Hand-over note: walking police robot, after the visit to the importer

The customer imports toys for a discount chain and needs a remote-controlled walking toy robot in police armour, for children from six. The chain reopens the price every spring, so the importer wants bought-in items that several makers sell.

**Volume and price**
- 60,000 a year.
- Factory cost of 12 euros at most, without cells, handset and spare darts. Tooling is paid separately.

**What it does**
- Walks with alternating legs, glides straight ahead and turns on the spot.
- Glides at 0.15 m/s or more on hard indoor floors, and climbs a 1 in 20 ramp.
- Obeys the importer's 38 kHz infrared handset from in front, flashes police lights and plays sounds.
- Arms and waist are posed by hand and stay put. One arm fires a soft-tipped dart, the other carries a shield.

**Size and supply**
- 380 mm tall, to match the rest of the range.
- Fits a box 350 mm wide and 220 mm deep inside, arms down, however the legs were left.
- 1.25 kg at most with cells.
- 6 V from AA cells (IEC LR6, up to 14.5 x 50.5 mm), which the chain sells beside it.

**What children do to it**
- They hold it back or push it while it runs. Nothing may break.
- They pull or push a foot forward or back with 60 N, holding the body at the hips.
- They force an elbow past its end with 1.5 N m.
- They put a cell in the wrong way round. It must do no harm.

**Safety**
- EN 71-1 and EN IEC 62115.
- The cell compartment opens only with a tool, and its fastener stays with the cover.
- The dart leaves with less than 0.08 J.

Processes and suppliers are open.

The designer's answer:

**What the brief sets**

The robot may weigh 1.25 kg; I plan on 1.09 kg, or 10.7 N. A 1 in 20 ramp takes 10.7/20 = 0.54 N, and I allow as much again for rolling. The hard case is the leg: 60 N at an ankle 142 mm below the hip makes 60 x 0.142 = 8.5 N m.

**1. Let the feet roll and the legs follow**

A motor in each hip and ankle would walk, but needs four gearboxes and position control. One motor cranking both legs is cheap, but can't turn the robot on the spot. I put one driven wheel in each heel and leave hips and ankles free. Driving the wheels in turn gives steps, driving both gives a glide, and driving them against each other gives a spin. Two motors do it all, which the price needs. Arms and waist have none.

**2. Keep the body upright on free legs**

- Each leg swings on a hip 186 mm high and an ankle 44 mm high. A link runs inside it, parallel to the hip-ankle line, so foot and body stay parallel.
- An acetal rocker in the pelvis sends one leg back as the other goes forward. It works on 23 mm levers on the hip journals.
- The stride is +-8 degrees. Each ankle moves 142 x sin 8 = 20 mm either way, so two 158 mm feet fully apart take 198 mm of the 220 mm box.
- The link pin stops the stride in a curved slot in the thigh.

**3. Make the leg survive 60 N**

- Lever: 8500/23 = 370 N at its ball. The weakest section is 8 mm above the ball's middle, 4 x 12.5 mm: 370 x 8/105 = 28 MPa. ABS yields near 40.
- Knee: thigh and shin are fixed together. Two sleeves alone would let the joint turn, so the thigh's tongue passes through a deck in the shin, 25 mm below them. The deck takes 60 x 94/25.3 = 223 N.
- Stride stop: 8500/20.6 = 413 N on a 4.5 mm pin in a 2.8 mm wall, 33 MPa in bearing. The pin's seats in the pelvis flanks are loaded about as hard.
- Link: a push at the sole, 42 mm below the ankle, presses it with up to 60 x 42/14 = 180 N, but it buckles near 125 N. It must become thicker, and its pin and seats be worked out with this load added.

**4. Size the drive**

- A 28 mm tyre at 120 rpm gives 3.14 x 28 x 2 = 176 mm/s.
- A 130-size motor turns 12,500 rpm unloaded at 6 V. Stages of 10:30, 10:30, 10:30 and 12:36, module 0.5, give 81:1, which puts the motor near 9,700 rpm at that speed.
- Ramp and rolling need 1.1 x 0.014 = 0.015 N m, even if one wheel does all the work. Each drive is rated at 0.04 N m. At 90% a stage the motor then gives 0.04/(81 x 0.66) = 0.75 mN m.
- A worm would be shorter, but a pushed robot could not turn it back. Spur gears can be turned back, and a sprung face clutch on the axle lets go before the teeth suffer. Its spring presses with 1.28 N/mm x 5.9 mm = 7.6 N; with friction of 0.2 it slips near 0.065 N m.
- Gears are acetal and run on 2 mm steel shafts. The axle is hardened and knurled into wheel and clutch hub. Two free rollers carry each toe.

**5. Hold poses with clicks**

Friction joints wear loose. Acetal leaves 1 mm thick ride over notched wheels instead. A 7 mm wide leaf on a 17.6 mm span has 14 N/mm, so lifting it 0.6 mm takes 8.4 N.

| Joint | Needs | Holds (friction 0.2) |
|---|---|---|
| Shoulder, two leaves | 0.06 N m: forearm and launcher, about 60 g at 95 mm | 0.29 N m |
| Elbow, one 8 mm leaf | 0.03 N m | 0.10 N m |
| Waist, one leaf | nothing on a level floor | 0.18 N m |

The elbow moves 90 degrees. Straight, the forearm's top wall lands on a lug hidden under the knuckle, about 14 mm from the axis: 1.5 N m puts 107 N on it. Launcher and shield lie against the forearms, which keeps the width to 310 mm.

**6. Limit the dart at its spring**

The spring has 0.17 N/mm. It pushes with 3.7 N when cocked and 0.8 N after 17 mm, so it can give 2.23 x 0.017 = 0.038 J, or 0.042 J if the dart is held 1 mm past its catch and let go. The TPE tip is moulded round a mushroom head on the shaft, so that it holds by its shape too.

**7. Cells that a child can change**

Four cells stand side by side in the back, alternately up and down, in series for 6 V. Moulded shoulders stand 0.6 mm proud of each plus stud, so a reversed cell's flat end can't touch it. A resettable fuse limits a short circuit, and a diode protects the board from a reversed supply. The cover has two lugs and one waisted M2.5 screw, kept in by a nylon washer and driven into a brass insert.

**8. Leads and control**

- The infrared receiver looks forward through the red visor.
- Motor leads run through the waist's 20.4 mm bore, the hip journal's 10 mm bore, the leg and the ankle, with slack at each pivot. A turn round a leg of the motor cover takes the pull.
- Seven board connectors, no two alike, prevent wrong plugging. Service loops let the chest lie beside the back while leads are plugged in.

**How each family is made**

- Shells, trim, gear cases and hip journals: injection-moulded ABS. At 60,000 a year moulds pay back, and a hollow 1.8 or 1.5 mm wall keeps the mass down. Body and arms split front and back, legs inner and outer, so most moulds are plain two-plate tools. Faces along the pull need about 1 degree of draft.
- Gears, wheels, rollers, links, rocker, plunger, leaves and arm axles: moulded acetal, for sliding and flexing. The shoulder axle's cross hole needs a slide.
- Lenses and visor: PC. Tyres and dart tip: TPE.
- Pins and shafts: sheared steel wire, nickel plated. Axles and link pins are hardened.
- Springs: coiled wire. Cell contacts: stamped steel strip, nickel plated.
- Bought: 130 motors, speaker, slide switch, connectors, 59 thread-forming screws, two washers, the cannon's lamp and the cover's hardware. All but the waisted screw are common types; for that one a second maker must still be found.
- Boards: three, FR4, surface mounted but for the connectors. Receiver, controller, motor drivers, board lamps, sound chips, fuse and diode aren't in the model yet and must be laid out before release.

**Order of assembly**

1. Build each drive on its gear frame: motor and cover, wheel and tyre, shafts, gears, axle and clutch. Grease it and screw on the gear cover.
2. Lay drive, rollers, pins, shin, thigh and link in the outer foot half. Add the inner thigh and hip journal, then close thigh, shin and foot in that order.
3. Lay the rocker in the pelvis back. Lay each leg in 5.5 mm too far out and push it home into its fork.
4. Add the waist and screw on the pelvis front.
5. Build head, tower, cannon and arms. Lay them in the torso back, plug in the leads and screw on the chest.
6. Fit cells and cover, then shield, launcher and dart.

For service, screws open head, torso, pelvis, shoulders and legs from the back or the inner side of the leg. Hands, shield and launcher are cemented, so the forearms stay closed.

**Check against the brief**

| Target | Verdict |
|---|---|
| 380 mm tall | met: 380 from tyre to tower |
| Box 350 x 220 mm | met: 310 x 198 at full stride |
| 1.25 kg | met: 1.09 kg with cells |
| 0.15 m/s | to be tested; 0.18 worked out |
| 1 in 20 ramp | to be tested: torque is ample, but when walking one tyre carries about 2.7 N and grips with some 1.3 N, against 1.1 N needed |
| Walk, glide, turn | to be tested |
| Handset from in front | to be tested once the boards are laid out |
| Police lights, sounds | to be tested once the boards are laid out |
| Poses hold | to be tested; shoulder and elbow have three times the need or more |
| Held back or pushed | to be tested: clutch |
| 60 N at a foot | open: the link is too slender for a push at the sole; once it is thicker, to be tested, above all the stride stop |
| 1.5 N m at an elbow | to be tested |
| 6 V, AA cells | met: 4 x 1.5 V; 14.5 mm cells at 15.2 mm pitch, 50.5 mm in 53.6 mm with the spring |
| Reversed cell | to be tested; contact is blocked by 0.6 mm |
| Tool-opened cover, captive screw | met |
| Dart under 0.08 J | met: 0.042 J at most |
| EN 71-1, EN IEC 62115 | to be tested |
| 12 euros | not costed: parts, moulding and assembly must be priced before release; served by two motors, hand-posed arms, plain moulds, drives alike in both feet and common bought parts |

Trade-offs I accept: nothing centres the stride, so the legs stay where the wheels leave them. Travel is set by time, as there are no encoders. The foot clears the floor by only 2 mm, so carpet is out. The knee keeps about 0.4 degrees of play each way.

design.py (build123d, millimetres) builds the pieces and their assembly, and ends with product, the parts list, where each made piece names the folder of its shop programs. Its other words: bodies: what moves as one, the first standing still; joins: how the copies of a body hold; joints: a tree, each at 0 in the pose drawn; stops: copies that meet at the end of a range; loops: pins that close a linkage; couples: gears, screws, belts and cables; rolls: how it runs on the floor; springs: their two ends; cables: drawn only; order: each copy with the way it comes from, and how far; show: about six seconds of the product at work; along: threaded on before the wire is fixed; bends: pressed aside as the other moves; yearly: how many are made in a year; spec: the ratings, loads, sizes and flows of such a product; drives: what moves each axis; tools: tool points with their payload. Part 1 of 4:

FILE: design.py
"""Infrared-controlled walking toy robot in police armour, 380 high. Left and right are the robot's own; it faces -y."""
import math
from functools import cache

from build123d import *


X, Y, Z = Vector(1, 0, 0), Vector(0, 1, 0), Vector(0, 0, 1)
OUTER, INNER, FRONT, BACK = X, -X, -Y, Y  # the ways in which the half shells leave their moulds
FAR = 400

# ---- mouldings ----
WALL, THIN_WALL, RIB = 1.8, 1.5, 1.3
DRAFT, RIB_DRAFT, PIN_DRAFT = 1.0, 0.6, 0.55
RUN, SEAT, CEMENT = 0.15, 0.1, 0.04  # play a side: running, trapped, cemented
RELIEF, LINE = 0.7, 0.5  # height of a raised panel, depth of a panel line

# Thread-forming screws and their bosses: pilot hole, post, clearance hole, well for the head, tube round the well, floor under the head.
SCREW = dict(d=2.6, length=8, head=4.9, pilot=2.08, post=5.2, clear=2.9, well=5.5, tube=8, floor=2)
SMALL_SCREW = dict(d=2, length=6, head=3.8, pilot=1.6, post=4, clear=2.2, well=4.3, tube=6.4, floor=1.5)
SPIGOT, PEG = 1.2, 4  # a post enters the other half's tube so far; cemented pegs

# ---- axes ----
LEG_X = 58.5
HIP, KNEE, ANKLE = (0, 186), (6, 138), (0, 44)  # (y, z)
LINK_OFFSET = (16, -13)  # the parallel link's pins from hip and ankle
SHOULDER_Z = 290.5
ELBOW, SPLAY = (100, -46.5), 16  # (x, z) from the shoulder axis; the upper arm leans outward
FOREARM_LENGTH = 74
STRIDE, TWIST = 8, 14  # each way
# The shoulders have no stop of their own. With its elbow bent an arm hangs at the side and clicks on until forearm or hand meets the hip pod; a straight arm rests on the pod from 20 degrees.
SHOULDER_RANGE, ELBOW_RANGE = {1: (-36.4, 280.1), -1: (-36, 280.4)}, (0, 90)
STRIDE_POSE, TWIST_POSE = 2, 7
SHOULDER_POSE = {1: 34, -1: 30}


def both(half):
    """A whole outline from the half of it that lies on the plus side."""
    return [*half, *((-u, *rest) for u, *rest in reversed(half) if u)]


# Outlines of armour blocks: front (x, z), side (y, z), plan (x, y); a third number is a corner's radius.
# ---- foot: x from the leg's middle plane ----
SOLE_Z, HEEL_HALF = 2, 40
TOE = dict(z=(SOLE_Z, 70), plan=both([(0, -79.5), (15, -78.5), (29, -71), (41, -56), (41, 3), (35, 8)]),
           cuts=[[(s * 41, -56, 26), (s * 41, 7, 6), (s * 34, -10, 43)] for s in (1, -1)])
TOE_ARC, TOE_CROWN = (16, -131), [(170, -43), (176.5, -35), (180.5, -28), (184.3, -15), (185, 0), (184.3, 15), (180.5, 28), (176.5, 35), (170, 43)]
ARCH = dict(y=(-6, 36), front=both([(27, SOLE_Z), (27, 47), (17, 53)]))
HEEL = dict(side=[(24, SOLE_Z), (24, 43), (33, 54), (67, 54), (74, 44), (74, 20), (67, SOLE_Z)], front=both([(HEEL_HALF, -9), (HEEL_HALF, 52.3), (30, 55)]),
            plan=both([(HEEL_HALF - 3, 23), (HEEL_HALF + 1, 27), (HEEL_HALF + 1, 73), (36, 75)]))
HEEL_PAD = dict(x=(-16, 16), side=[(44, SOLE_Z + 0.3), (44, 57), (65, 57), (78, 49), (75, SOLE_Z + 0.3)])
HEEL_LIP = dict(x=(-19, 19), side=[(38, 44), (38, 55), (51, 58.6), (56, 58), (56, 44)])
# ---- shin ----
SHIN = dict(front=both([(23, 57), (32, 72), (31, 104), (24, 129)]), side=[(-10, 60), (-10, 129), (29, 129), (34, 112), (34, 64), (14, 57), (-1, 57)],
            plan=both([(19, -11), (33, 4), (33, 22), (21, 35)]))
GREAVE, GREAVE_HALF = [(4, 58), (-6, 59), (-21, 63.5, 3), (-21, 71, 3), (-17, 76), (-17, 83), (-12, 98, 40), (-15, 112), (-17.5, 120), (-17.5, 126, 3), (-11, 129.5), (4, 129.5)], 20
SHIN_BARS = [dict(x=(-23, 23), side=[(-4, 110), (-20, 112), (-22, 118.5), (-4, 121)]), dict(x=(-24.5, 24.5), side=[(-2, 73), (-23, 74.5), (-23, 81), (-2, 83)])]
SHIN_COLLAR = dict(x=(-21.5, 21.5), side=[(12, 119), (33, 122), (42, 131), (42, 135), (30, 139), (12, 139)])
EAR_R, EAR_HALF = 14, 24
CALF, CALF_R, CALF_HALF = (26, 87), 27.5, 38
CALF_PAD = [(36, 66), (48, 66.5, 3), (54.5, 77, 2), (36, 80)]
ANKLE_TONGUE, TONGUE_HALF = [(-8, 66), (-8, 36, 7.9), (8, 36, 7.9), (8, 49), (25, 49), (25, 66)], 13  # its skirt hides link and wires
# ---- thigh ----
THIGH, THIGH_HALF = [(-21, 134, 2), (-31, 147, 5), (-33, 181, 40), (-15, 213, 24), (28, 213, 26), (30, 166, 40), (27, 130.3), (0, 130.3)], 17
HIP_BOSS, HIP_BOSS_HALF = [(-21, 157, 3), (-25, 188, 12), (-12, 207, 16), (26, 207, 20), (28, 157, 3)], 28.8
KNEE_TONGUE_END = 110  # inside the shin
KNEE_TONGUE, KNEE_HALF = [(-9, KNEE_TONGUE_END), (-9, 122), (-14, 131), (-14, 150), (26, 150), (25, 122), (25, KNEE_TONGUE_END)], 13
POD = dict(front=[(-3, 162), (7, 162), (24.5, 172.5), (24.5, 198), (22, 200.5), (-3, 202.2)], plan=[(-3, -18.6), (22, -13.5), (24.5, -11), (24.5, 11), (22, 13.5), (-3, 18.6)],
           side=both([(15, 160), (20, 166), (20, 195), (12, 203)]))
# ---- pelvis ----
TUB, TUB_SIDES = [(14, 151.5, 30), (38, 160, 3), (42, 188, 60), (42, 211)], dict(x=(-27, 27), y=(-50, 36), z=(151.7, 210.5))
BELT_Y, BELT_R, BELT = 2, 45.5, dict(y=(-50, 3), front=both([(19, 192), (44, 204), (44, 212)]))
WAIST_CONE = [(36, 203), (39, 211), (32, 225)]
WING = dict(y=(-18, 21), front=[(18, 206.5), (57, 206.5), (57, 213), (44, 228), (39, 228), (18, 219)])
HIP_BACK = dict(x=(-44, 44), y=(-5, 37.5), z=(206.5, 224.9))
HIP_GUSSET = dict(y=(-5, 33), front=both([(22, 186), (41, 206), (41, 215)]))
TAIL = dict(front=both([(13, 167), (17.5, 223)]), side=[(0, 166), (53, 168), (60, 205), (60, 222), (0, 224)])
WAIST_RING = [(30, 225.3), (32, 236.7)]
# ---- torso ----
BACK_Y = 46
TRUNK = dict(front=both([(29, 244), (38.5, 254), (38.5, 316), (30, 320.5)]), side=[(-28, 245), (-35, 259), (-35, 298), (-13, 319), (0, 320.5), (BACK_Y, 319.5), (BACK_Y, 252), (32, 245), (0, 244)],
             plan=both([(39, -40), (39, 39), (36, BACK_Y + 1)]))
CHEST = dict(plan=both([(21.5, -61), (23.5, -59), (25, 0)]), side=[(0, 250), (-59, 252), (-61, 254), (-61, 289), (-58.5, 292), (-10, 315), (0, 315.5)])
FLANK = dict(plan=both([(24, -53), (32, -51), (38, -35), (38.7, -5)]), side=[(-5, 243), (-30, 247), (-53, 260), (-53, 279.5), (-35, 294), (-5, 296)],
             front=both([(27, 243), (39, 259), (39, 300)]))
MOUND = [(25, 19), (33, 24, 6), (36.5, 32, 10), (36.5, 39.3)]  # (radius, x) about the shoulder axis
COLLAR, COLLAR_LOW_X = [(33.4, 25), (33, 48), (32.2, 55.6)], 48.5
FIN = dict(y=(-11, 11), front=both([(37, 239), (51.5, 252), (51.5, 268)]))
GIRDLE = [(31.6, 237), (32.2, 254)]
SWITCH_BOSS = dict(y=(10, BACK_Y), x=(-30, 30), z=(230, 266))
NAPE_RIDGE = dict(front=both([(17, 310), (17, 321), (11, 325.5)]), side=[(-10, 305), (-10, 319), (0, 325.6), (BACK_Y, 325.2), (BACK_Y, 305)])
SADDLE = dict(x=(30, 50.5), side=[(-13, 312), (-13, 320), (-9, 324.1), (0, 324.3), (9, 324.1), (13, 320), (13, 312)])
SWITCH_BOSS_Z, SWITCH_BOSS_R = 256, 18.5
COVER = dict(side=[(30, 256.2), (48, 256.5), (56, 260), (67, 295), (64, 303), (48, 318), (30, 318.3)], plan=both([(37.6, 30), (31.5, 69)]))
RING = [(30.4, 47.6), (30.2, 53), (28.3, 65.4)]
# ---- head, tower, cannon ----
HELMET = [(353, -21.5, 21.5, -21, 17), (360, -20.5, 20.5, -22, 17), (367, -17, 17, -16, 15), (371.4, -10.4, 10.4, -7.2, 10.5)]  # (z, x0, x1, y0, y1)
FACE = dict(plan=both([(7, -27.5), (17.5, -15), (20.5, 0)]), front=both([(7.5, 326), (19.5, 345), (19.5, 357), (12, 366)]), side=[(0, 325.5), (-25, 326), (-27.3, 345), (-23.5, 360), (0, 368)])
SKULL = dict(plan=both([(13, -14), (19.3, -4), (19.6, 0), (19, 11), (13.5, 17)]), front=both([(14, 330), (20, 338), (20, 362)]))
NAPE = dict(plan=both([(21, 0), (20, 14), (14.5, 19.5)]), front=both([(21, 354), (19, 365), (14, 369)]))
CREST = dict(front=both([(8.5, 358), (7, 372), (4.5, 376.5)]), side=[(-21.5, 358), (-18, 369), (-3, 376.6), (0, 376.8), (13, 376.3), (20.5, 367), (20.5, 358)])
NECK = [(11, 318.2), (11.3, 336)]
TOWER_X, CANNON_X, CANNON_Z = 44.5, -45, 334.5
TOWER = dict(x=(-11.2, 11.2), side=[(-16, 329), (-16, 363.5), (-8.5, 379.8), (0, 380), (7.5, 379.8), (7.5, 329)])
TOWER_BASE = dict(front=both([(10.5, 327.7), (14.5, 331), (14.5, 333.5)]), side=[(-12, 327.9), (-17.5, 331), (-17.5, 334), (6, 334), (6, 327.7)])
TOWER_CHEEKS = dict(front=both([(11, 327.4), (15, 331), (15, 339.5)]), y=(-5, 10))
BARREL = [(6.2, -44), (6.6, -43.4), (6.7, -39.5), (7, -39), (7.4, -1.8), (8.8, -1.2), (9, 0), (8.7, 21), (7, 22), (6.6, 25)]  # (radius, y)
ROCKET, ROCKETS = [(0.6, -19), (3.1, -16, 5), (3.3, -2), (3.6, -1.6), (3.65, 0), (3.4, 15)], [(0, 12.2), (-6, 10.4), (6, 10.4)]
# ---- arm: the armour from the shoulder axis, all else from the elbow ----
PAULDRON = [(58, -34, 34, -35.5, 38.5, 0), (100, -30, 30, -28, 48, 4), (148, -23.5, 23.5, -16.5, 58.5, 12)]  # (x, y0, y1, z0, z1, widest at z)
PAULDRON_ENDS = dict(y=(-50, 50), front=[(66, -45), (66, 33), (71, 37.6), (139.5, 52.5), (130, -2), (104, -45)])
SLEEVE = [(5, -19, 19, -17, 17), (42, -19, 19, -17, 17)]
SLEEVE_ENDS = [(-24, 21.7), (-9, 20), (-1, 13), (24, 14), (24, 36.6), (0, 37), (-24, 36.6)]  # the front lip is shorter, to clear the bent forearm
KNUCKLE_R, KNUCKLE_HALF, LUG_HALF, FOREARM_TOP = 12.5, 12, 18.5, -9.5
ARM_NECK = dict(x=(-KNUCKLE_HALF, KNUCKLE_HALF), y=(FOREARM_TOP + 0.1, KNUCKLE_R - 0.1), z=(0, 28))
FOREARM = [(-80, -15.5, 15, -13.5, 14), (-55, -21, 20.5, -18.5, 18), (-28, -25.5, 24.5, -20.5, 20.5), (-4, -21.5, 25.5, -18, 20.5)]
CHEEK = dict(front=[(15, -30), (15, -14), (21.5, -3), (26, -3), (23.5, -30)], plan=[(10, -17.5), (21, -16.5), (27, -9), (27, 9), (21, 17), (10, 17)])
ELBOW_GUARD = dict(plan=[(-17, 2), (-17, 14), (-9, 19.5), (9, 19.5), (17, 14), (17, 2)], front=both([(18, -24), (18, -6), (10, 4)]))
HAND_HALF, THUMB_Y = 12.5, (-13, 2.6)
PALM = [dict(front=[(-14.5, -0.1), (14, -0.1), (16, -8), (5, -13), (-13, -9)], plan=[(-9, -12.5), (9, -12.5), (17, -8), (17, 8), (9, 12.5), (-9, 12.5), (-15, 7), (-15, -7)]),  # from the wrist
        dict(front=[(2, -3), (14, -3), (19, -14), (17.5, -24), (6, -23)], plan=[(0, -13.5), (14, -13.5), (20, -9), (20, 9), (14, 13.5), (0, 13.5)])]
FINGER = [[(6.5, -16), (15.5, -20), (14.5, -26), (5, -33.5), (-1, -26.5)], [(5, -24.5), (9, -29.5), (2, -35.5), (-10, -37.5), (-12.5, -35), (-11, -30)]]
THUMB = [[(-13, -2), (-2, -6), (-11, -17), (-19, -18), (-21, -11)], [(-20.3, -11), (-12, -10), (-7.5, -21), (-9, -25), (-14, -25), (-19.5, -18.5)]]
FITTING, FITTING_TILT = (36.5, -33), 10  # (x, z) of the middle of launcher and shield, beside the forearm's outer face
LAUNCHER = [dict(plan=both([(5, -21.5), (9.5, -17.5), (9.5, 4), (6, 7.5)]), side=[(-22, -8), (-22, 38), (-18, 42), (3, 42), (8, 36), (8, -8)]),
            dict(plan=both([(3, -21), (7.3, -17.5), (7.3, 8.5), (4, 12.5)]), side=[(-21.5, -51), (-21.5, 4), (6, 4), (13, -20), (13, -48), (10, -51)]),
            dict(x=(-15.5, -1), side=[(-13, 20), (-13, 35), (-10, 38), (0, 38), (2, 35), (2, 20)], front=[(-1, 12.5), (-16, 24), (-16, 39), (-1, 39)])]
SHIELD_RIM, SHIELD_STEP = -10, [(-30, -8), (-10.5, -8), (-4.2, 5), (-4.2, 70), (-30, 70)]  # the rim steps back where it swings past the armour
SHIELD = [dict(side=both([(17, 58), (28, 44), (28, 10), (22, 2)]), plan=[(-20, -28.7), (0, -28), (6, -15), (6, 15), (0, 28), (-20, 28.7)], front=[(-20, 0), (7, 0), (7, 45), (0, 57), (-20, 58)]),
          dict(side=both([(25, 20), (25, -25), (20, -47), (11, -54)]), plan=[(-20, -25.7), (-1, -25), (5, -13), (5, 13), (-1, 25), (-20, 25.7)], front=[(-20, -54.5), (-1, -53), (6, -25), (6, 19), (-20, 19.5)])]


# ---- inside the foot ----
FOOT_SCREWS = [(12, -66, 14), (6, 16, 14), (12.8, 69, 22.5)]  # where post and tube meet
PIN, PIN_LENGTH, PIN_BOSS, PIN_CHAMFER = 3, 48, 6.4, 0.3
ROLLER, ROLLER_AT, ROLLER_X = 20, (-48, 10), (8, 16)
SOLE_LEVEL, SOLE_THICK, SOLE_TABS, SOLE_TAB = 4.6, 1.5, (-36, -6), 9
SOLE = [(-24.5, -62, 3), (24.5, -62, 3), (24.5, 27.5), (35, 27.5), (35, 36.5), (-7.5, 36.5), (-7.5, 64), (-35, 64), (-35, 27.5), (-24.5, 27.5)]
FOOT_OPENINGS = [dict(x=(-21, 21), y=(-59, 40), z=(-3, 5.5)), dict(x=(-32.5, 32.5), y=(35, 65), z=(-3, 7)), dict(x=(-13.6, 13.6), y=(-10.5, 27), z=(47, 57))]
INSTEP_ANGLE, INSTEP, INSTEP_PEGS = 14.5, dict(plan=both([(12, -17), (15.5, 17)]), front=both([(19, -20), (15, 6)]), side=[(-19, -20), (-16.4, 4), (16.4, 5), (19, -20)]), (-9, 9)
HEEL_PLATE_AT, HEEL_PLATE, HEEL_PLATE_THICK, HEEL_CUP = (51.5, 38.5), both([(20, -12.5, 1), (20, 4.5, 2), (14.5, 13, 2)]), 1.4, 22.4
HEEL_VENTS, HEEL_WEB = [35 + 6 * k for k in range(5)], 3.6
# ---- foot drive: four spur stages, 81:1 ----
MODULE, SHIFT, MESH_PLAY, TOOTH_THINNING, LONG_TIP = 0.5, 0.35, 0.05, 0.03, 0.1  # the wheels' teeth are longer, for the play of moulded bearings
STAGES = [(10, 30), (10, 30), (10, 30), (12, 36)]  # from the motor to the wheel
STAGE_ANGLES = [190, 225, 270, 330]  # from each driver to its follower, seen from +x
TYRE, TYRE_WIDTH, WHEEL, WHEEL_HUB, BEAD = 28, 11, 24, 6, 0.4
AXLE_AT = (51.5, TYRE / 2)
SHAFTS = [AXLE_AT]
for (pinion, wheel), angle in zip(STAGES[::-1], STAGE_ANGLES[::-1]):
    centres = MODULE * (pinion + wheel) / 2 + MESH_PLAY
    SHAFTS.insert(0, (SHAFTS[0][0] - centres * math.cos(math.radians(angle)), SHAFTS[0][1] - centres * math.sin(math.radians(angle))))
SHAFT, SHAFT_X, AXLE_X, AXLE_KNURLS = 2, (11, 30), (-5, 32), [(-4, 4), (26.6, 29.3)]
GEAR_X, GEAR_FACE, GEAR_LENGTH, PINION_LENGTH = [13, 13.5, 16.8, 20.3, 23.8], 2.5, 6.6, 5.5
CLUTCH_X, CLUTCH_END, CLUTCH_R, CLUTCH_POSTS = GEAR_X[4] + GEAR_FACE, 29.5, 3.8, 6
CLUTCH_SPRING = dict(wire=0.5, outer=4.6, active_coils=7, free_length=17, fitted_length=11.1)
WASHER = (3.2, 7, 0.5)  # ISO 7089 M3: bore, outside, thickness
FRAME_X, CASE_HALF = (10, 12), 31.2
CASE = [(63.2, 2.3, 11.5), (64, 47.6, 6), (41, 47.6, 9), (30.8, 36, 9), (30.8, 13, 9), (44, 2.3, 10)]
CASE_SCREWS = [(34.5, 42), (31.2, 12.5)]
GEAR_ROOM = 17.1  # across, round the third gear's teeth
DC_MOTOR_D = 20.1  # can diameter
DC_MOTOR_FLATS = [15.1]  # thickness over the can's flats; none if it is round
DC_MOTOR_BODY = 25  # length of the can and its end cap
DC_MOTOR_CAP = 5  # length of the end cap
DC_MOTOR_TABS = 3  # length of the terminals behind it
DC_MOTOR_SHAFT = 2  # shaft diameter, round
DC_MOTOR_SHAFT_L = 9  # shaft's end from the front
DC_MOTOR_BOSS = 6.1  # boss round the shaft, diameter
DC_MOTOR_BOSS_H = 1.6  # boss height
DC_MOTOR_SCREWS = []  # threads in the front from the middle, along x; none if it is clamped
DC_MOTOR_THREAD = 0  # their thread
DC_MOTOR_VENTS = []  # cooling windows in the can, height; none if closed
MOTOR_TAB_X = 6.6
# ---- inside the leg ----
SHIN_SCREWS, THIGH_SCREWS = [(0, 33.2, 130.6), (6, -1, 72)], [(0, -17, 150), (0, -14, 196), (0, 12.6, 200.6)]
LINK_THICK, LINK_WIDTH, LINK_WEB, LINK_PIN = 4, 8, 2.4, 4.5
LINK_HUB, LINK_HUB_X, LINK_GRIP, LINK_PIN_X = 8.6, (-25.7, 14.9), 5, (3.5, 64.5)  # the hub spans the thigh; the pin is measured from the robot's middle plane
KNEE_CAP, KNEE_CAP_SEAT, KNEE_SLEEVE = 17, 22.9, 7
KNEE_DECK_Y, KNEE_DECK_Z = (-25, 40), KNEE_TONGUE_END + 2  # a deck across the shin holds the thigh's tongue, so that the knee can't turn on its sleeves
POD_PEGS = [(-8, 182), (8, 182)]
JOURNAL, JOURNAL_BORE, JOURNAL_FLAT, JOURNAL_SLEEVE, JOURNAL_X = 16, 10, 7, 18.2, (4, 7, 19.2, 47)  # the bore passes a motor's plug, JST PHR-3, 9 across its corners
LEVER_X, LEVER, LEVER_BALL, LEVER_ARM = 9, 23, 10, [(4.2, 0), (4.2, 2.7), (8.6, 14), (8.9, 21.5)]  # the arm's half width, and height over the ball
SOCKET_END, SOCKET_WEBS = 9.5, [(0, 32), (49, 29), (90, 28), (144.5, 31), (180, 33), (225, 42), (270, 33)]  # angle and reach of the webs that carry the journal's socket
LEG_SLIDE = 5.5  # a leg is laid in the pelvis so far outward, and pushed home
# ---- pelvis and waist ----
PELVIS_SCREWS = [(s * x, y, z) for s in (1, -1) for x, y, z in ((38, 0, 219.9), (21, -13, 165.5))]
HIP_CLEARANCE = [(27.3, 27.4), (29.5, 42), (29.5, 62)]
TAIL_POCKET, TAIL_FLOOR, TAIL_BAR_Z = both([(8.4, 171.5), (10.6, 200)]), 48, 186
ROCKER_THICK, ROCKER_PIVOT, ROCKER_BORE, ROCKER_HUB, ROCKER_HUB_HALF = 3.8, 8, 3.6, 10.4, 2.35
ROCKER_REACH, ROCKER_PRONG, FORK_ROOT = 11.5, (8, 3), 5.7  # a prong's width at its root and at its tip
BULKHEAD, BULKHEAD_TOP, SHELF, PIN_PAD = 2.1, 200, 2.5, 3.6  # bearings of journals, rocker and link pins
WAIST_NECK, WAIST_BORE, WAIST_FLANGE, WAIST_FLANGE_Z, WAIST_LUG = 12, 10.2, 17, (217.5, 222.1), (3.5, 21)
WAIST_SCREWS = [(s * 21, 0, 231) for s in (1, -1)]
LEAF, LEAF_WIDTH, ELBOW_LEAF_WIDTH, LEAF_THICK, LEAF_REST = 20, 7, 8, 1, 1.2  # the detent leaves of waist, shoulders and elbows
RIDGE, RIDGE_LENGTH, NOTCH, NOTCH_HALF, PRELOAD = 0.9, 4.6, 0.5, 0.6, 0.1  # a leaf's ridge and a wheel's notch
# Stubs that the half shells trap: half sizes of neck and flange across the stub, then its levels
WAIST_STUB = dict(neck=(12, 12), flange=(16, 16), levels=(236, 239.9, 241.9))
RING_STUB = dict(neck=(10, 10), flange=(13, 13), levels=(48.4, 44.6, 42.8))
HEAD_STUB = dict(neck=(6, 6), flange=(9, 9), levels=(319.2, 316.4, 314.8))
POST_STUB, POST_X = dict(neck=(3.5, 5), flange=(3.5, 7.5), levels=(328, 320.7, 317.7)), 41.7
WRIST_STUB = dict(neck=(7, 6), flange=(10, 9), levels=(-1, 2, 3.5))
# ---- torso ----
TORSO_SCREWS = [(s * x, y, z) for s in (1, -1) for x, y, z in ((43, -3, 312.5), (25, -12, 251))]
CELL, CELL_LENGTH, CELL_PITCH = 14.3, 50.3, 15.2  # IEC LR6 (AA), 14.5 x 50.5 at most
BAY_Z, BAY_FLOOR = (262.3, 317.2), 30.5
BAY = [(-30.8, BAY_Z[0]), (30.8, BAY_Z[0]), (30.8, BAY_Z[1]), (-30.8, BAY_Z[1])]
CELL_X, CELL_Y = [CELL_PITCH * (k - 1.5) for k in range(4)], BAY_FLOOR + CELL / 2 + 0.05
CONTACT_THICK, CONTACT_HIGH, CONTACT_HALF, CONTACT_TAIL, CONTACT_SLOT, BARB = 0.3, 13, 6.7, 5, 0.5, 0.3
CONTACT_STUD = (2.6, 0.5)  # embossed at each cell: it meets the plus pole, or centres the spring
POLE_SHOULDER, POLE_SHOULDER_HIGH = (1.8, 6), 4  # each side of a plus stud: from and to, and height over the bay's floor
CELL_SPRING = dict(wire=0.4, outer=4.6, active_coils=3, free_length=7.5, fitted_length=3.3)
COVER_SCREW_Z, COVER_BOSS, COVER_BOSS_HIGH, COVER_LUGS, COVER_LUG = 321.5, 8.4, 4.5, (-13, 13), 8
COVER_SCREW = dict(d=2.5, length=8, head=5, high=2.1, waist=1.8, waist_length=3, clear=2.9, well=5.4, floor=2)  # ISO 7045 M2.5 x 8, captive
RETAINER, RETAINER_SEAT, INSERT = (2.1, 5, 0.5), 0.8, (3.5, 5.7)  # nylon washer: bore, outside, thickness; heat-set brass insert M2.5
COVER_SWING = 6.5  # the screw lifts the cover about its lugs as it is undone
SWITCH, SWITCH_LEVER, SWITCH_TRAVEL, SWITCH_PINS = (12.7, 6.9, 8), (4, 3, 4), 4, (-4.7, 0, 4.7)  # body and lever: along the travel, across, high
SWITCH_AT, SWITCH_EARS, SWITCH_CLAMP = (0, BACK_Y - WALL - SWITCH[2], 246.5), 9, (24, 6.4)
SPEAKER_AT = (0, -49, 273.5)
BAFFLE_Y, BAFFLE_HOLE = SPEAKER_AT[1] + 1.2, 31.2  # it presses on the speaker's rim
BAFFLE = both([(21.8, 253.6), (21.8, 259.3), (31.1, 259.3), (31.1, 281.2), (21.8, 281.2), (21.8, 294.9)])
BAFFLE_SCREWS = [(s * 11.8, BAFFLE_Y - SEAT, SPEAKER_AT[2] + s * 16.9) for s in (1, -1)]
SPEAKER_D = 36  # outside diameter
SPEAKER_H = 5.5  # depth over all
SPEAKER_RIM = 2.4  # width of the gasket on the rim
SPEAKER_RIM_H = 0.7  # gasket thickness
SPEAKER_TRAY = 3  # basket depth, rim to floor
SPEAKER_FLOOR = 29  # diameter of the basket's floor
SPEAKER_CUP = 16  # magnet cup diameter
SPEAKER_VENT = 3  # vents in the floor
BOARD_AT, BOARD, BOARD_THICK = (0, -34, 274), (60, 32), 1.6
BOARD_CORNER, PAD_PITCH, HEAD_PADS_Y, TOWER_PADS_Y = 1.5, 3.6, 10.4, -17
# JST top-entry sockets: pitch, end beyond the last pin, sides from the row of pins, height, height with the plug in
JST = {"XH": (2.5, 2.45, (-3.4, 2.35), 7, 9.8), "PH": (2, 1.95, (-2.8, 1.7), 6, 8), "ZH": (1.5, 1.5, (-2.2, 1.3), 4.5, 5.6)}
# The main board's connectors: series, pins, x, y, angle. No two are alike, so each lead fits its own only
PLUGS = {"supply": ("XH", 4, -26, 2.4, 90), "left motor": ("PH", 2, -13, -12, 0), "right motor": ("PH", 3, -4.5, -12, 0), "speaker": ("ZH", 2, 9.5, -12, 0),
         "head": ("ZH", 4, 0, 11.6, 0), "tower": ("ZH", 5, -11.5, 11.6, 0), "cannon": ("ZH", 3, 9.5, 11.6, 0)}
LOOP, LOOP_Y = 11, -4  # radius and place of the leads' service loops
BOARD_HOLES = [(x, y) for x in (-21, 21) for y in (-12, 12)]
# ---- head, tower, cannon ----
HEAD_SCREWS = [(s * 13, 0, 359.5) for s in (1, -1)]
VISOR, VISOR_BACK = both([(7.8, 331.5), (16.2, 347), (13.4, 351), (6.2, 342.8)]), -12.5
HEAD_BOARD_AT, HEAD_BOARD, HEAD_BOARD_HOLE, SMALL_BOARD_THICK = (0, -10, 347), (18, 30), (0, 4), 1.2
RECEIVER_Z, EYE = 336.5, (6.2, 338.8)  # the infrared receiver looks forward through the clear red visor, between the eye lamps
LENS_FLOOR, LENS_HALF, LENS_Z, LENS_FACES = -6, 8.5, (335, 349.3, 363.6, 379.6), (-15.8, -15.8, -8.4)  # the red lens stands back between the cheeks
LENS_POCKET = both([(LENS_HALF, LENS_Z[0]), (LENS_HALF, 390)])
TOWER_BOARD_AT, TOWER_BOARD, TOWER_SCREW_Z, TOWER_LAMPS = (0, 2, 354), (15, 45), 365, (343, 356, 373)
LAMP_Y, CANNON_LENS = -31.5, (10.2, -42.4, -41)
# ---- arm ----
RING_SCREWS, RING_RIBS = [(53.6, 0, s * 23) for s in (1, -1)], 36
SHOULDER_WHEEL, SHOULDER_CLICKS, SHOULDER_JOURNAL, SHOULDER_WHEEL_X = 14, 56, 13, (51, 56.5)
AXLE_BORE, AXLE_END, AXLE_PIN, AXLE_PIN_X = 8.8, 89, 6, 82
ARMOUR_SCREWS, SLEEVE_PEGS = [(75, 0, 26), (123, 0, 35)], [(-8, 31), (8, 31)]
ELBOW_WHEEL, ELBOW_CLICKS, ELBOW_JOURNAL, ELBOW_SQUARE, ELBOW_AXLE_HALF = 8.5, 36, 8, 5.6, 16.4
ELBOW_STOP = dict(front=both([(10, FOREARM_TOP - WALL - 0.05), (10, -16), (8.5, -17)]), y=(-15.5, 5))  # the straight forearm's top wall lands on this lug under the knuckle
STOP_RIB_X, STOP_RIB_Z = 3.5, (-18, -5.6)  # two ribs tie the lug into the knuckle
UPPER_ARM_SCREWS, FOREARM_SCREWS = [(0, 0, 24)], [(0, 0, -28), (0, 0, -60)]
FITTING_PEGS, FITTING_SEAT, FITTING_PEG_END = (6, -22), 14, 20
HAND_PEGS = [(-6, -5.5), (12, -16)]
BORE_Y, DART, DART_Z, DART_TIP, DART_TIP_Z = -14, 4.4, (3.8, -59), 12, (-52, -58, -67)
DART_HEAD, DART_NECK = (7, 2.2), (3.4, 2.6)  # across and long: the tip is moulded round them
PLUNGER_FLANGE, PLUNGER_RAILS = 8, 2.9  # four rails guide the flange all the way; they stand so far above and below its axis
SPRING_GUIDE, SPRING_POCKET = 15.4, 2  # the plunger's tail in the spring, and the pocket at the spring's far end
PLUNGER_TRAVEL, PLUNGER_FLANGE_Z, CATCH_THICK, CATCH_GROOVE, CATCH_TRAVEL, CATCH_Y = 17, (22, 24), 3, 2.8, 1.6, (-19.8, -9)
DART_SPRING = dict(wire=0.45, outer=6, active_coils=14, free_length=38, fitted_length=16.4)
CATCH_SPRING = dict(wire=0.3, outer=4, active_coils=6, free_length=12, fitted_length=8)
LAUNCHER_SCREWS = [(0, -2, 12), (0, 2, -36)]


# ======== forms that the mouldings are built from ========
def tan(degrees):
    return math.tan(math.radians(degrees))


def inset(corners, by):
    """An outline moved inward; by is one distance, or one for each side."""
    points = [complex(*c[:2]) for c in corners]
    count = len(points)
    by = by if isinstance(by, list) else [by] * count
    turn = 1 if sum((points[k - 1].conjugate() * points[k]).imag for k in range(count)) > 0 else -1
    moved = []
    for k, (point, corner) in enumerate(zip(points, corners)):
        a, b = (d / abs(d) for d in (point - points[k - 1], points[(k + 1) % count] - point))
        bend = (a.conjugate() * b).imag
        shift = (b * by[k - 1] - a * by[k]) * turn / bend if abs(bend) > 1e-9 else a * 1j * turn * by[k]
        radius = max(corner[2] - by[k] * turn * math.copysign(1, bend), 0.3) if len(corner) > 2 and corner[2] else 0
        moved.append(((point + shift).real, (point + shift).imag, radius))
    return moved


def outline(corners, place):
    """A closed wire through corners (u, v, radius); place(u, v) gives the point in space."""
    points, edges, ends = [complex(*c[:2]) for c in corners], [], []
    at = lambda p: place(p.real, p.imag)
    for k, (point, corner) in enumerate(zip(points, corners)):
        a, b = (d / abs(d) for d in (points[k - 1] - point, points[(k + 1) % len(points)] - point))
        radius, half = corner[2] if len(corner) > 2 else 0, math.acos(max(-1, (a.conjugate() * b).real)) / 2
        reach = radius / math.tan(half)
        ends.append((point + a * reach, point + (a + b) / abs(a + b) * radius * (1 / math.sin(half) - 1) if radius else None, point + b * reach))
    for k, (start, middle, end) in enumerate(ends):
        edges.append(Edge.make_line(at(ends[k - 1][2]), at(start)))
        if middle is not None:
            edges.append(Edge.make_three_point_arc(at(start), at(middle), at(end)))
    return Wire(edges)


def across(axis, level):
    """Places an outline square to an axis: side outlines along X, front outlines along Y, plans along Z."""
    return lambda u, v: Vector(level, u, v) if axis.X else Vector(u, level, v) if axis.Y else Vector(u, v, level)


def prism(corners, axis, start, end, draft=0):
    """An outline extruded from start to end along an axis, narrowing toward end by the draft."""
    if not draft:
        return Solid.extrude(Face(outline(corners, across(axis, start))), across(axis, end - start)(0, 0))
    return Solid.make_loft([outline(inset(corners, by), across(axis, level)) for by, level in ((0, start), (tan(draft) * abs(end - start), end))], True)


def box(u0, u1, v0, v1, radius=0):
    return [(u0, v0, radius), (u1, v0, radius), (u1, v1, radius), (u0, v1, radius)]


def strip(points, width):
    """The outline of a line of that width through points."""
    ways = [complex(*b) - complex(*a) for a, b in zip(points, points[1:])]
    ways = [w / abs(w) for w in (ways[0], *ways, ways[-1])]
    shifts = [(a + b) * 1j / (1 + (a.conjugate() * b).real) * width / 2 for a, b in zip(ways, ways[1:])]
    rim = [complex(*p) + s for p, s in zip(points, shifts)] + [complex(*p) - s for p, s in zip(points, shifts)][::-1]
    return [(p.real, p.imag) for p in rim]


def block(grow=0, pull=Y, draft=DRAFT, parting=0, front=(), side=(), plan=(), x=(), y=(), z=(), cuts=()):
    """A faceted block inside its convex outlines and limits, less corners cut through three points.
    Faces along the pull lean in from the parting plane by the draft; grow moves every face outward."""
    planes = [(axis * way, limit * way) for axis, limits in ((X, x), (Y, y), (Z, z)) for way, limit in zip((-1, 1), limits)]
    for corners, axis in ((front, Y), (side, X), (plan, Z)):
        points = [across(axis, 0)(*c[:2]) for c in corners]
        for a, b in zip(points, points[1:] + points[:1]):
            normal = (b - a).cross(axis).normalized()
            normal *= 1 if sum(normal.dot(p - a) for p in points) < 0 else -1
            planes.append((normal, normal.dot(a)))
    for a, b, c in (map(Vector, cut) for cut in cuts):
        normal = (b - a).cross(c - a).normalized()
        normal *= math.copysign(1, normal.X * a.X)
        planes.append((normal, normal.dot(a)))
    walls = {}
    for normal, reach in planes:
        for lean in (tan(draft), -tan(draft)) if abs(normal.dot(pull)) < 1e-6 else (0,):
            key = tuple(round(c, 14) + 0 for c in normal + pull * lean)
            walls[key] = min(walls.get(key, math.inf), reach + grow + lean * parting)
    faces = []
    for normal, reach in walls.items():
        plane = Plane(Vector(normal) * (reach / Vector(normal).length ** 2), z_dir=normal)
        rim = [tuple(plane.from_local_coords((u * 3 * FAR, v * 3 * FAR))) for u, v in ((-1, -1), (1, -1), (1, 1), (-1, 1))]
        for other, limit in walls.items():
            if other != normal:
                over, kept = [sum(a * b for a, b in zip(p, other)) - limit for p in rim], []
                for k, point in enumerate(rim):
                    if over[k - 1] * over[k] < 0:
                        kept.append(tuple(a + (b - a) * over[k - 1] / (over[k - 1] - over[k]) for a, b in zip(rim[k - 1], point)))
                    kept += [point] * (over[k] <= 0)
                rim = [p for k, p in enumerate(kept) if math.dist(p, kept[k - 1]) > 1e-6]
        if len(rim) > 2:
            faces.append(Face(Wire.make_polygon(rim)))
    return Solid(Shell(faces))


def cushion(corners, low, high, edge, grow=0, pull=X):
    """An outline drawn out to both sides of the parting plane with draft, its edges chamfered."""
    edge = max(edge + 0.6 * grow, 0.3)
    levels = [(low - grow, edge), (low - grow + edge, 0), (0, 0), (high + grow - edge, 0), (high + grow, edge)]
    return Solid.make_loft([outline(inset(corners, abs(level) * tan(DRAFT) + more - grow), across(pull, level)) for level, more in levels], True)


def turned(profile, at=(0, 0, 0), axis=Z, grow=0):
    """A profile of (radius, height, corner radius) revolved about an axis."""
    corners = inset([(0, profile[0][1]), *profile, (0, profile[-1][1])], [-grow] * (len(profile) + 1) + [0])
    spoke = Plane((0, 0, 0), z_dir=axis).x_dir.rotate(Axis((0, 0, 0), axis), 37)
    return Solid.revolve(Face(outline(corners, lambda r, h: Vector(at) + spoke * max(r, 0) + axis * h)), 360, Axis(at, axis))


def rod(diameter, at, axis, start, end, draft=0):
    """A round pin from start to end along an axis through at, narrowing toward end by the draft."""
    return turned([(diameter / 2, start), (diameter / 2 - tan(draft) * abs(end - start), end)], at, axis)


def drum(profile, at=(0, 0, 0), axis=Z, grow=0):
    """A turned form that lies across the pull, y: its flat ends lean by the draft."""
    onward = lambda end, before: (end[0] + (end[0] - before[0]) / abs(end[1] - before[1]) / 2, end[1] + math.copysign(0.5, end[1] - before[1]))
    span, wide = (profile[0][1], profile[-1][1]), (-FAR, FAR)
    ends = block(grow, draft=RIB_DRAFT, y=(-60, 60), x=span if axis.X else wide, z=span if axis.Z else wide)
    return common(turned([onward(*profile[:2]), *profile[1:-1], onward(*profile[:-3:-1])], at, axis, grow), ends)


def swell(rows, axis, fullness, grow=0):
    """A smooth loft through rows (level, u0, u1, v0, v1, v of the widest line); fullness 2 is an ellipse, 4 nearly square, a pair is (above, below)."""
    wires = []
    for level, u0, u1, v0, v1, *widest in rows:
        middle, points = widest[0] if widest else 0, []
        for k in range(16):
            c, s = math.cos((k + 2) * math.pi / 8), math.sin((k + 2) * math.pi / 8)
            power = fullness[s < 0] if isinstance(fullness, tuple) else fullness
            size = (abs(c) ** power + abs(s) ** power) ** (-1 / power)
            points.append(across(axis, level)((u0 + u1) / 2 + c * size * ((u1 - u0) / 2 + grow), middle + s * size * ((v1 - middle if s > 0 else middle - v0) + grow)))
        wires.append(Wire([Edge.make_spline(points, periodic=True, parameters=list(range(17)))]))
    return Solid.make_loft(wires)


def one(*shapes):
    """Shapes fused into one."""
    fused = shapes[0].fuse(*shapes[1:]) if shapes[1:] else shapes[0]
    return Compound(list(fused)) if isinstance(fused, list) else fused


def common(a, b):
    """What two shapes share."""
    shared = a.intersect(b)
    return one(*[s for part in (shared if isinstance(shared, list) else [shared]) for s in part.solids()])


def pair(shape):
    return [shape, shape.mirror(Plane.YZ)]


def meeting(shape, at, way):
    """How far it is from a point to a shape's surface along a direction."""
    return min(d for point, _ in shape.find_intersection_points(Axis(at, way)) if (d := (point - Vector(at)).dot(way)) > 0)


def wells(spots, entry, size=SCREW, more=0):
    """The holes down which the screws are driven."""
    return [rod(size["well"] + 2 * more, spot, entry, size["floor"] - 3 * more, 60, -RIB_DRAFT) for spot in spots]


def hollow(skin, side, wall=WALL, trim=(), marks=(), ribs=(), ways=(), screws=(), entry=BACK, size=SCREW):
    """The half shell on one side of a skin's parting plane: raised trim and sunk marks outside, ribs and screw bosses inside, ways through it."""
    room = skin(-wall).cut(*ribs) if ribs else skin(-wall)
    with BuildPart() as shell:
        add(skin())
        for features, mode in ((trim, Mode.ADD), (marks, Mode.SUBTRACT), ([room], Mode.SUBTRACT)):
            if features:
                add([solid for feature in features for solid in feature.solids()], mode=mode)
        add(Solid.make_cylinder(2 * FAR, FAR, Plane((0, 0, 0), z_dir=-side)), mode=Mode.SUBTRACT)
        if ways:
            add([solid for way in ways for solid in way.solids()], mode=Mode.SUBTRACT)
        if screws and side == entry:  # tubes that take the heads, each with a socket for its post
            add([common(rod(size["tube"], spot, side, -SPIGOT, 70, -RIB_DRAFT), skin(-wall / 2)) for spot in screws])
            add([*wells(screws, entry, size), *(rod(d, spot, side, -3, end) for spot in screws for d, end in ((size["clear"], 3), (size["post"] + 2 * SEAT, 0)))], mode=Mode.SUBTRACT)
        elif screws:  # posts, cored down to the wall
            add([common(rod(size["post"], spot, side, 0, 70, -RIB_DRAFT), skin(-wall / 2)) for spot in screws])
            add([pilot(spot, side, min(meeting(skin(-wall), spot, side) - 0.5, 10.5 * size["pilot"]), size) for spot in screws], mode=Mode.SUBTRACT)
    return shell.part


def pilot(at, way, depth, size=SCREW):
    """The hole for a thread-forming screw, with its lead-in."""
    return turned([(size["pilot"] / 2 + 0.6, -0.3), (size["pilot"] / 2, 0.3), (size["pilot"] / 2 - tan(PIN_DRAFT) * depth, depth)], at, way)


def rib(corners, side, start=0):
    """A rib or post that stands on a half shell's wall and narrows toward start, where it has this outline."""
    way = sum(side)
    return prism(corners, side * way, way * start, way * 70, -RIB_DRAFT)


def post(diameter, at, side, start=0):
    return rod(diameter, at, side, start, 70, -RIB_DRAFT)


def web(spot, angle, side, width=SCREW["tube"] - 0.4, start=None):
    """A web that ties a screw's boss to the wall beside it; the angle is measured in the parting plane."""
    u, v = (spot[1] if side.X else spot[0]), spot[2]
    corners = strip([(u, v), (u + 7 * math.cos(math.radians(angle)), v + 7 * math.sin(math.radians(angle)))], width)
    return rib(corners, side, Vector(spot).dot(side) + 0.3 if start is None else start)


def relief(skin, outlines, side, height):
    """Panels that follow a skin: raised, or sunk if the height is negative."""
    way = sum(side)
    cutters = one(*(prism(corners, side * way, 0, way * 90) for corners in outlines))
    return common(cutters, skin(height)) if height > 0 else cutters - skin(height)


def rivets(skin, spots, side, diameter=2.6, height=0.45):
    """Moulded rivet heads where lines along the pull leave a skin."""
    heads, radius = [], (diameter ** 2 / 4 + height ** 2) / (2 * height)
    for spot in spots:
        point, normal = max(skin().find_intersection_points(Axis(spot, side)), key=lambda hit: hit[0].dot(side))
        heads.append(Solid.make_sphere(radius, Plane(point + normal * (height - radius), z_dir=normal), angle1=math.degrees(math.asin((radius - height - 0.3) / radius))))
    return heads


def mirrored(outlines):
    return [*outlines, *([(-u, *rest) for u, *rest in corners] for corners in outlines)]


def disc(u, v, radius):
    return box(u - radius, u + radius, v - radius, v + radius, radius - 0.05)


def stub(neck, flange, levels, at=0, axis=Z, grow=0):
    """A square neck and its flange, which two half shells trap; grown, it is their seat."""
    parts = []
    for (half, deep), span in ((neck, sorted((levels[0], (levels[1] + levels[2]) / 2))), (flange, sorted(levels[1:]))):
        limits = dict(x=(at - half, at + half), z=span) if axis.Z else dict(x=span, z=(at - half, at + half))
        parts.append(block(grow, y=(-deep, deep), **limits))
    return one(*parts)


def clicks(radius, count, phase=0):
    """The outline of a detent wheel, a notch at the phase angle."""
    notch = ((radius, -NOTCH_HALF / radius), (radius - NOTCH, 0), (radius, NOTCH_HALF / radius))
    return [(r * math.cos(a := math.radians(phase + 360 * k / count) + step), r * math.sin(a)) for k in range(count) for r, step in notch]


def leaf_level(wheel):
    """How far from a detent wheel's axis the leaf's face lies."""
    return wheel - NOTCH + RIDGE - PRELOAD


def other_hand(part):
    with BuildPart() as piece:
        add(mirror(part, Plane.YZ, mode=Mode.PRIVATE))
    return piece.part


def along_x(y, z):
    return (0, y, z)


def along_y(x, z):
    return (x, 0, z)


# ======== skins: each link as one solid; grow moves its surface outward ========
@cache
def foot_skin(grow=0):
    toe = common(block(grow, X, **TOE), turned(TOE_CROWN, (0, *TOE_ARC), X, grow))
    return one(toe, *(block(grow, X, **part) for part in (ARCH, HEEL, HEEL_PAD, HEEL_LIP)))


@cache
def shin_skin(grow=0):
    arc = Edge.make_ellipse(CALF_HALF + grow, CALF_R + grow, start_angle=0, end_angle=180)
    calf = Solid.revolve(Face(Wire([arc, Edge.make_line(arc @ 1, arc @ 0)])), 360, Axis.X).rotate(Axis.X, 170).translate((0, *CALF))
    ear = turned([(EAR_R - 2.5, -EAR_HALF), (EAR_R - 0.4, 2 - EAR_HALF), (EAR_R, 0), (EAR_R - 0.4, EAR_HALF - 2), (EAR_R - 2.5, EAR_HALF)], (0, *KNEE), X, grow)
    return one(block(grow, X, **SHIN), cushion(GREAVE, -GREAVE_HALF, GREAVE_HALF, 1, grow), calf, ear, cushion(CALF_PAD, -16, 16, 1.5, grow),
               cushion(ANKLE_TONGUE, -TONGUE_HALF, TONGUE_HALF, 1, grow), *(block(grow, X, **part) for part in (*SHIN_BARS, SHIN_COLLAR)))

@cache
def thigh_skin(grow=0):
    return one(cushion(THIGH, -THIGH_HALF, THIGH_HALF, 3, grow), cushion(HIP_BOSS, -HIP_BOSS_HALF, 5, 2, grow), cushion(KNEE_TONGUE, -KNEE_HALF, KNEE_HALF, 1, grow))


@cache
def pelvis_skin(grow=0):
    tub = common(turned(TUB, grow=grow), block(grow, **TUB_SIDES))
    belt = common(turned([(BELT_R - 2, 185), (BELT_R, 215)], (0, BELT_Y, 0), grow=grow), block(grow, **BELT))
    body = one(tub, belt, drum(WAIST_CONE, grow=grow), *pair(block(grow, **WING)), *(block(grow, **part) for part in (HIP_BACK, HIP_GUSSET, TAIL)))
    return body - prism(inset(TAIL_POCKET, grow), Y, TAIL_FLOOR + grow, 70, -3)


@cache
def torso_skin(grow=0):
    shoulders = [s for profile in (MOUND, COLLAR) for s in pair(drum(profile, (0, 0, SHOULDER_Z), X, grow))]
    boss = common(turned([(SWITCH_BOSS_R + 1, 10), (SWITCH_BOSS_R, 50)], (0, 0, SWITCH_BOSS_Z), Y, grow), block(grow, **SWITCH_BOSS))
    body = one(*(block(grow, **part) for part in (TRUNK, CHEST, FLANK, FIN, NAPE_RIDGE)), *shoulders, *pair(block(grow, **SADDLE)), drum(GIRDLE, grow=grow), boss)
    return body - prism(inset(BAY, grow), Y, BAY_FLOOR + grow, BACK_Y + 5, -RIB_DRAFT)


@cache
def head_skin(grow=0):
    rows = [(z + grow * (k == len(HELMET) - 1) - grow * (k == 0), *rest) for k, (z, *rest) in enumerate(HELMET)]
    return one(common(swell(rows, Z, 2.5, grow), block(grow, x=(-30, 30), y=(-30, 30), z=(HELMET[0][0] + 0.2, HELMET[-1][0] - 0.3))), *(block(grow, **part) for part in (FACE, SKULL, NAPE, CREST)), drum(NECK, grow=grow))


@cache
def tower_skin(grow=0):
    return one(*(block(grow, **part) for part in (TOWER, TOWER_BASE, TOWER_CHEEKS))) - prism(inset(LENS_POCKET, 2 * grow), Y, LENS_FLOOR - grow, -25, -RIB_DRAFT)


@cache
def armour_skin(grow=0):
    return common(swell(PAULDRON, X, (2.6, 2.3), grow), block(grow, **PAULDRON_ENDS))


@cache
def ring_skin(grow=0):
    return drum(RING, axis=X, grow=grow)


@cache
def waist_skin(grow=0):
    return drum(WAIST_RING, grow=grow)


def barrel(radius, half, grow=0):
    """A knuckle about the elbow axis, its ends drafted."""
    return common(rod(2 * (radius + grow), (0, 0, 0), X, -half - 3, half + 3), block(grow, x=(-half, half), y=(-20, 20), z=(-20, 20)))


@cache
def upper_arm_skin(grow=0):
    sleeve = common(swell(SLEEVE, Z, 2.6, grow), prism(inset(SLEEVE_ENDS, -grow), X, -30, 30))
    return one(sleeve, barrel(KNUCKLE_R, KNUCKLE_HALF, grow), block(grow, **ARM_NECK))


@cache
def forearm_skin(grow=0):
    body = common(swell(FOREARM, Z, 3, grow), block(grow, x=(-40, 40), y=(-40, 40), z=(-FOREARM_LENGTH, FOREARM_TOP)))
    return one(body, block(grow, **CHEEK), block(grow, **ELBOW_GUARD), barrel(KNUCKLE_R, LUG_HALF, grow), block(grow, x=(-LUG_HALF, LUG_HALF), y=(-7, 7), z=(-20, -2)))


@cache
def hand_skin(grow=0):
    fingers = [block(grow - step, front=joint, y=(-half - step, half + step)) for joint in FINGER for step, half in ((0, HAND_HALF / 2), (0.4, HAND_HALF))[grow < 0:]]
    return one(*(block(grow, **part) for part in PALM), *fingers, *(block(grow, front=joint, y=THUMB_Y) for joint in THUMB))


@cache
def launcher_skin(grow=0):
    return one(*(block(grow, X, **part) for part in LAUNCHER))


@cache
def shield_skin(grow=0):
    return one(*(block(grow, X, parting=SHIELD_RIM, **part) for part in SHIELD))


# ======== feet ========
LINK_TOP, LINK_FOOT = ((y + LINK_OFFSET[0], z + LINK_OFFSET[1]) for y, z in (HIP, ANKLE))
INSTEP_AT = Pos(0, *TOE_ARC) * Rot(INSTEP_ANGLE, 0, 0) * Pos(0, 0, TOE_CROWN[4][0])


def foot_ways():
    pegs = [INSTEP_AT * rod(PEG + 2 * CEMENT, (0, y, 0), Z, -4, 1) for y in INSTEP_PEGS]
    return [*(block(pull=X, **opening) for opening in FOOT_OPENINGS), *pegs]


@cache
def foot_half(side):
    s, crown = side.X, TOE_CROWN[4][0]
    treads = [Pos(0, *TOE_ARC) * Rot(angle, 0, 0) * block(pull=X, x=(-half, half), side=both([(1.6, crown - 1.2), (0.8, crown + 1.3)])) for angle, half in ((24, 10), (26.3, 11), (28.6, 12))]
    heel_panel = block(pull=X, x=(-9, 9), side=[(75.8, 27), (77.2, 27), (78.4, 45), (77, 45)])
    toe_cap = common(turned(TOE_CROWN, (0, *TOE_ARC), X, LINE), block(-0.3, X, plan=TOE["plan"], x=(-14.8, 14.8), y=(-90, -48.2), z=(15, 60)))
    ankle_plate = Pos(0, *TOE_ARC) * Rot(8, 0, 0) * block(pull=X, x=sorted((s * 18, s * 24)), y=(-3.7, 3.7), z=(crown - 4.5, crown - 1.35))
    sunk = lambda: turned(TOE_CROWN, (0, *TOE_ARC), X, -LINE)
    band_rivets = rivets(sunk, [(0, TOE_ARC[0] - 177.3 * math.sin(a), TOE_ARC[1] + 177.3 * math.cos(a)) for a in map(math.radians, (6, 12, 17, 22, 26))], side, height=0.35)
    bands = [prism(box(-75, 2, 10, 60), X, s * 28.5, s * 45).cut(sunk(), *band_rivets), relief(foot_skin, [box(74.6, 80, 17.5, 26.3)], side, -LINE)]  # along the toe's edge, and across the heel
    vents = [prism(box(y - 1.2, y + 1.2, 7, 18, 1.1), X, s * (HEEL_HALF - 0.8), s * 45) for y in HEEL_VENTS]
    pins = [(ANKLE, TONGUE_HALF + 0.3), (LINK_FOOT, LINK_THICK / 2 + 0.3), (ROLLER_AT, ROLLER_X[1] + 0.3)]
    posts = [post(PIN_BOSS, along_x(*at), side, start) for at, start in pins]
    posts += [post(d, along_x(*at), side, start) for at in CASE_SCREWS for d, start in ((7.4, CASE_HALF + SEAT), (SCREW["well"] - 0.1, CASE_HALF - 4))]
    posts += [web(FOOT_SCREWS[2], 0, side, HEEL_WEB, FOOT_SCREWS[2][0] + SPIGOT + SEAT if side == OUTER else 0.3)]  # ties the heel's boss to the rear wall
    with BuildPart() as foot:
        add(hollow(foot_skin, side, trim=[toe_cap, *treads, ankle_plate, heel_panel], marks=vents + bands, ribs=posts, ways=foot_ways(), screws=FOOT_SCREWS, entry=INNER))
        add([rod(PIN + 0.06, along_x(*at), side, PIN_LENGTH / 2 + 0.2, 0, -PIN_DRAFT) for at, _ in pins], mode=Mode.SUBTRACT)  # seats of the three pins
        add([rod(2.3, along_x(*at), side, 20, meeting(foot_skin(-WALL), along_x(*at), side) - 1, PIN_DRAFT) for at in (ANKLE, ROLLER_AT)], mode=Mode.SUBTRACT)
        add([rod(3, along_x(*at), side, 20, HEEL_HALF - WALL, PIN_DRAFT) for at in CASE_SCREWS], mode=Mode.SUBTRACT)
        add(rod(HEEL_CUP + 2 * CEMENT, along_x(*HEEL_PLATE_AT), side, HEEL_HALF - WALL - 0.1, 45), mode=Mode.SUBTRACT)  # seat of the heel plate
        add([prism(box(y - SOLE_TAB / 2 - SEAT, y + SOLE_TAB / 2 + SEAT, SOLE_LEVEL, SOLE_LEVEL + SOLE_THICK + SEAT), X, s * 37, s * 45) for y in SOLE_TABS], mode=Mode.SUBTRACT)
    return foot.part


def make_left_foot_outer():
    return foot_half(OUTER)


def make_left_foot_inner():
    return foot_half(INNER)


def make_right_foot_outer():
    return other_hand(foot_half(OUTER))


def make_right_foot_inner():
    return other_hand(foot_half(INNER))


def make_sole():
    with BuildPart() as sole:
        add(prism(SOLE, Z, 0, SOLE_THICK))
        add([prism(box(-40.8, 40.8, y - SOLE_TAB / 2, y + SOLE_TAB / 2), Z, 0, SOLE_THICK) for y in SOLE_TABS])  # tabs that show in the foot's sides
        with BuildSketch():
            with Locations(*((s * sum(ROLLER_X) / 2, ROLLER_AT[0]) for s in (1, -1))):
                RectangleRounded(ROLLER_X[1] - ROLLER_X[0] + 1.6, ROLLER + 0.5, 1)
        extrude(amount=SOLE_THICK, mode=Mode.SUBTRACT)
    return sole.part


def make_instep_plate():
    top = lambda grow=0: block(grow, Z, RIB_DRAFT, **INSTEP)
    with BuildPart() as plate:
        add(top())
        add(rivets(top, [(s * x, y, 0) for s in (1, -1) for x, y in ((8.5, -12.5), (9.8, -2), (11, 8.5))], Z, 3))
        add(top(-THIN_WALL), mode=Mode.SUBTRACT)
        split(bisect_by=Plane.XY)
        add([turned([(PEG / 2 - 0.04, -3.5), (PEG / 2, 0), (PEG / 2 + 0.05, 3.5)], (0, y, 0)) for y in INSTEP_PEGS])
    return plate.part


def make_heel_plate():
    with BuildPart() as plate:
        add(prism(HEEL_PLATE, Z, 0, HEEL_PLATE_THICK, 8))
        with BuildSketch():
            Circle(HEEL_CUP / 2)
        extrude(amount=-3)
        with BuildSketch(Plane.XY.offset(HEEL_PLATE_THICK)):  # a round recess, with a bar across
            Circle(HEEL_CUP / 2 - 1.3)
            Rectangle(HEEL_CUP, 3, mode=Mode.SUBTRACT)
        extrude(amount=-3, mode=Mode.SUBTRACT)
        with BuildSketch(Plane.XY.offset(HEEL_PLATE_THICK)):
            with Locations(*((s * x, y) for s in (1, -1) for x, y in ((17, -9.8), (17, 3), (12.5, 10.3)))):
                Circle(1)
        extrude(amount=0.6, taper=20)
    return plate.part


def make_toe_roller():
    hub, (start, end), bore = 3, ROLLER_X, PIN / 2 + 0.08
    with BuildPart() as roller:
        with BuildSketch(Plane.XZ):
            Polygon((bore + 0.16, RUN), (hub - 0.16, RUN), (hub, end), (bore, end), align=None)
            Polygon((ROLLER / 2 - 1.8, start), (ROLLER / 2 - 0.5, start), (ROLLER / 2 - 0.09, start + 0.5), (ROLLER / 2, end), (hub - 0.5, end), (hub - 0.5, end - 1.8), (ROLLER / 2 - 1.9, end - 1.8), align=None)
        revolve(axis=Axis.Z)
    return roller.part


def wire_pin(diameter, length):
    with BuildPart() as pin:
        Cylinder(diameter / 2, length, align=(Align.CENTER, Align.CENTER, Align.MIN))
        chamfer(pin.edges().filter_by(GeomType.CIRCLE), PIN_CHAMFER)
    return pin.part


def make_pivot_pin():
    return wire_pin(PIN, PIN_LENGTH)


def make_link_pin():
    return wire_pin(LINK_PIN, LINK_PIN_X[1] - LINK_PIN_X[0])


def make_gear_shaft():
    return wire_pin(SHAFT, SHAFT_X[1] - SHAFT_X[0])


def make_axle():
    return wire_pin(SHAFT, AXLE_X[1] - AXLE_X[0])


# ======== foot drive ========
def teeth(count, shift):
    """An involute gear's face, a tooth on +x."""
    pitch = MODULE * count / 2
    base, root, tip = pitch * math.cos(math.radians(20)), pitch - MODULE * (1.25 - shift), pitch + MODULE * (1 + shift + LONG_TIP * (shift < 0))
    involute = lambda r: math.tan(a := math.acos(min(base / r, 1))) - a
    half = lambda r: (MODULE * (math.pi / 2 + 2 * shift * tan(20)) - TOOTH_THINNING) / (2 * pitch) + involute(pitch) - involute(r)
    at = lambda r, k, way: Vector(r * math.cos(a := 2 * math.pi * k / count + way * half(r)), r * math.sin(a))
    low, edges = max(base, root + 0.1), []
    for k in range(count):
        for way in (-1, 1):
            edges += [Edge.make_line(at(root, k, way), at(low, k, way)), Edge.make_three_point_arc(*(at(r, k, way) for r in (low, (low + tip) / 2, tip)))]
        edges += [Edge.make_line(at(tip, k, -1), at(tip, k, 1)), Edge.make_line(at(root, k, 1), at(root, k + 1, -1))]
    return Face(Wire(edges))


def make_motor_pinion():
    with BuildPart() as pinion:
        extrude(teeth(STAGES[0][0], SHIFT), PINION_LENGTH, dir=Z)
        Hole(SHAFT / 2 - 0.03)  # pressed on the motor's knurled shaft
    return pinion.part


def compound_gear(wheel, pinion):
    with BuildPart() as gear:
        extrude(teeth(wheel, -SHIFT), GEAR_FACE, dir=Z)
        extrude(teeth(pinion, SHIFT), GEAR_LENGTH, dir=Z)
        Hole(SHAFT / 2 + 0.08)
    return gear.part


def make_reduction_gear():
    return compound_gear(STAGES[0][1], STAGES[1][0])


def make_third_gear():
    return compound_gear(STAGES[2][1], STAGES[3][0])


def make_output_gear():
    with BuildPart() as gear:
        extrude(teeth(STAGES[3][1], -SHIFT), GEAR_FACE, dir=Z)
        with Locations((0, 0, GEAR_FACE)), PolarLocations(CLUTCH_R, CLUTCH_POSTS):  # the clutch's posts, which ride out of the hub when the wheel is blocked
            Cone(1.1, 0.5, 0.85, align=(Align.CENTER, Align.CENTER, Align.MIN))
        Hole(SHAFT / 2 + 0.08)
    return gear.part


def make_clutch_hub():
    with BuildPart() as hub:
        Cylinder(CLUTCH_R + 2.1, CLUTCH_END - CLUTCH_X - 0.8, align=(Align.CENTER, Align.CENTER, Align.MIN))
        Cylinder(2.4, CLUTCH_END - CLUTCH_X, align=(Align.CENTER, Align.CENTER, Align.MIN))
        with PolarLocations(CLUTCH_R, CLUTCH_POSTS):
            Cone(1.12, 0.42, 1, align=(Align.CENTER, Align.CENTER, Align.MIN), mode=Mode.SUBTRACT)
        Hole(SHAFT / 2 - 0.03)  # pressed on the knurled axle
    return hub.part


def coil(spring):
    with BuildPart() as tube:
        with BuildSketch():
            Circle(spring["outer"] / 2)
            Circle(spring["outer"] / 2 - spring["wire"], mode=Mode.SUBTRACT)
        extrude(amount=spring["fitted_length"])
    return tube.part
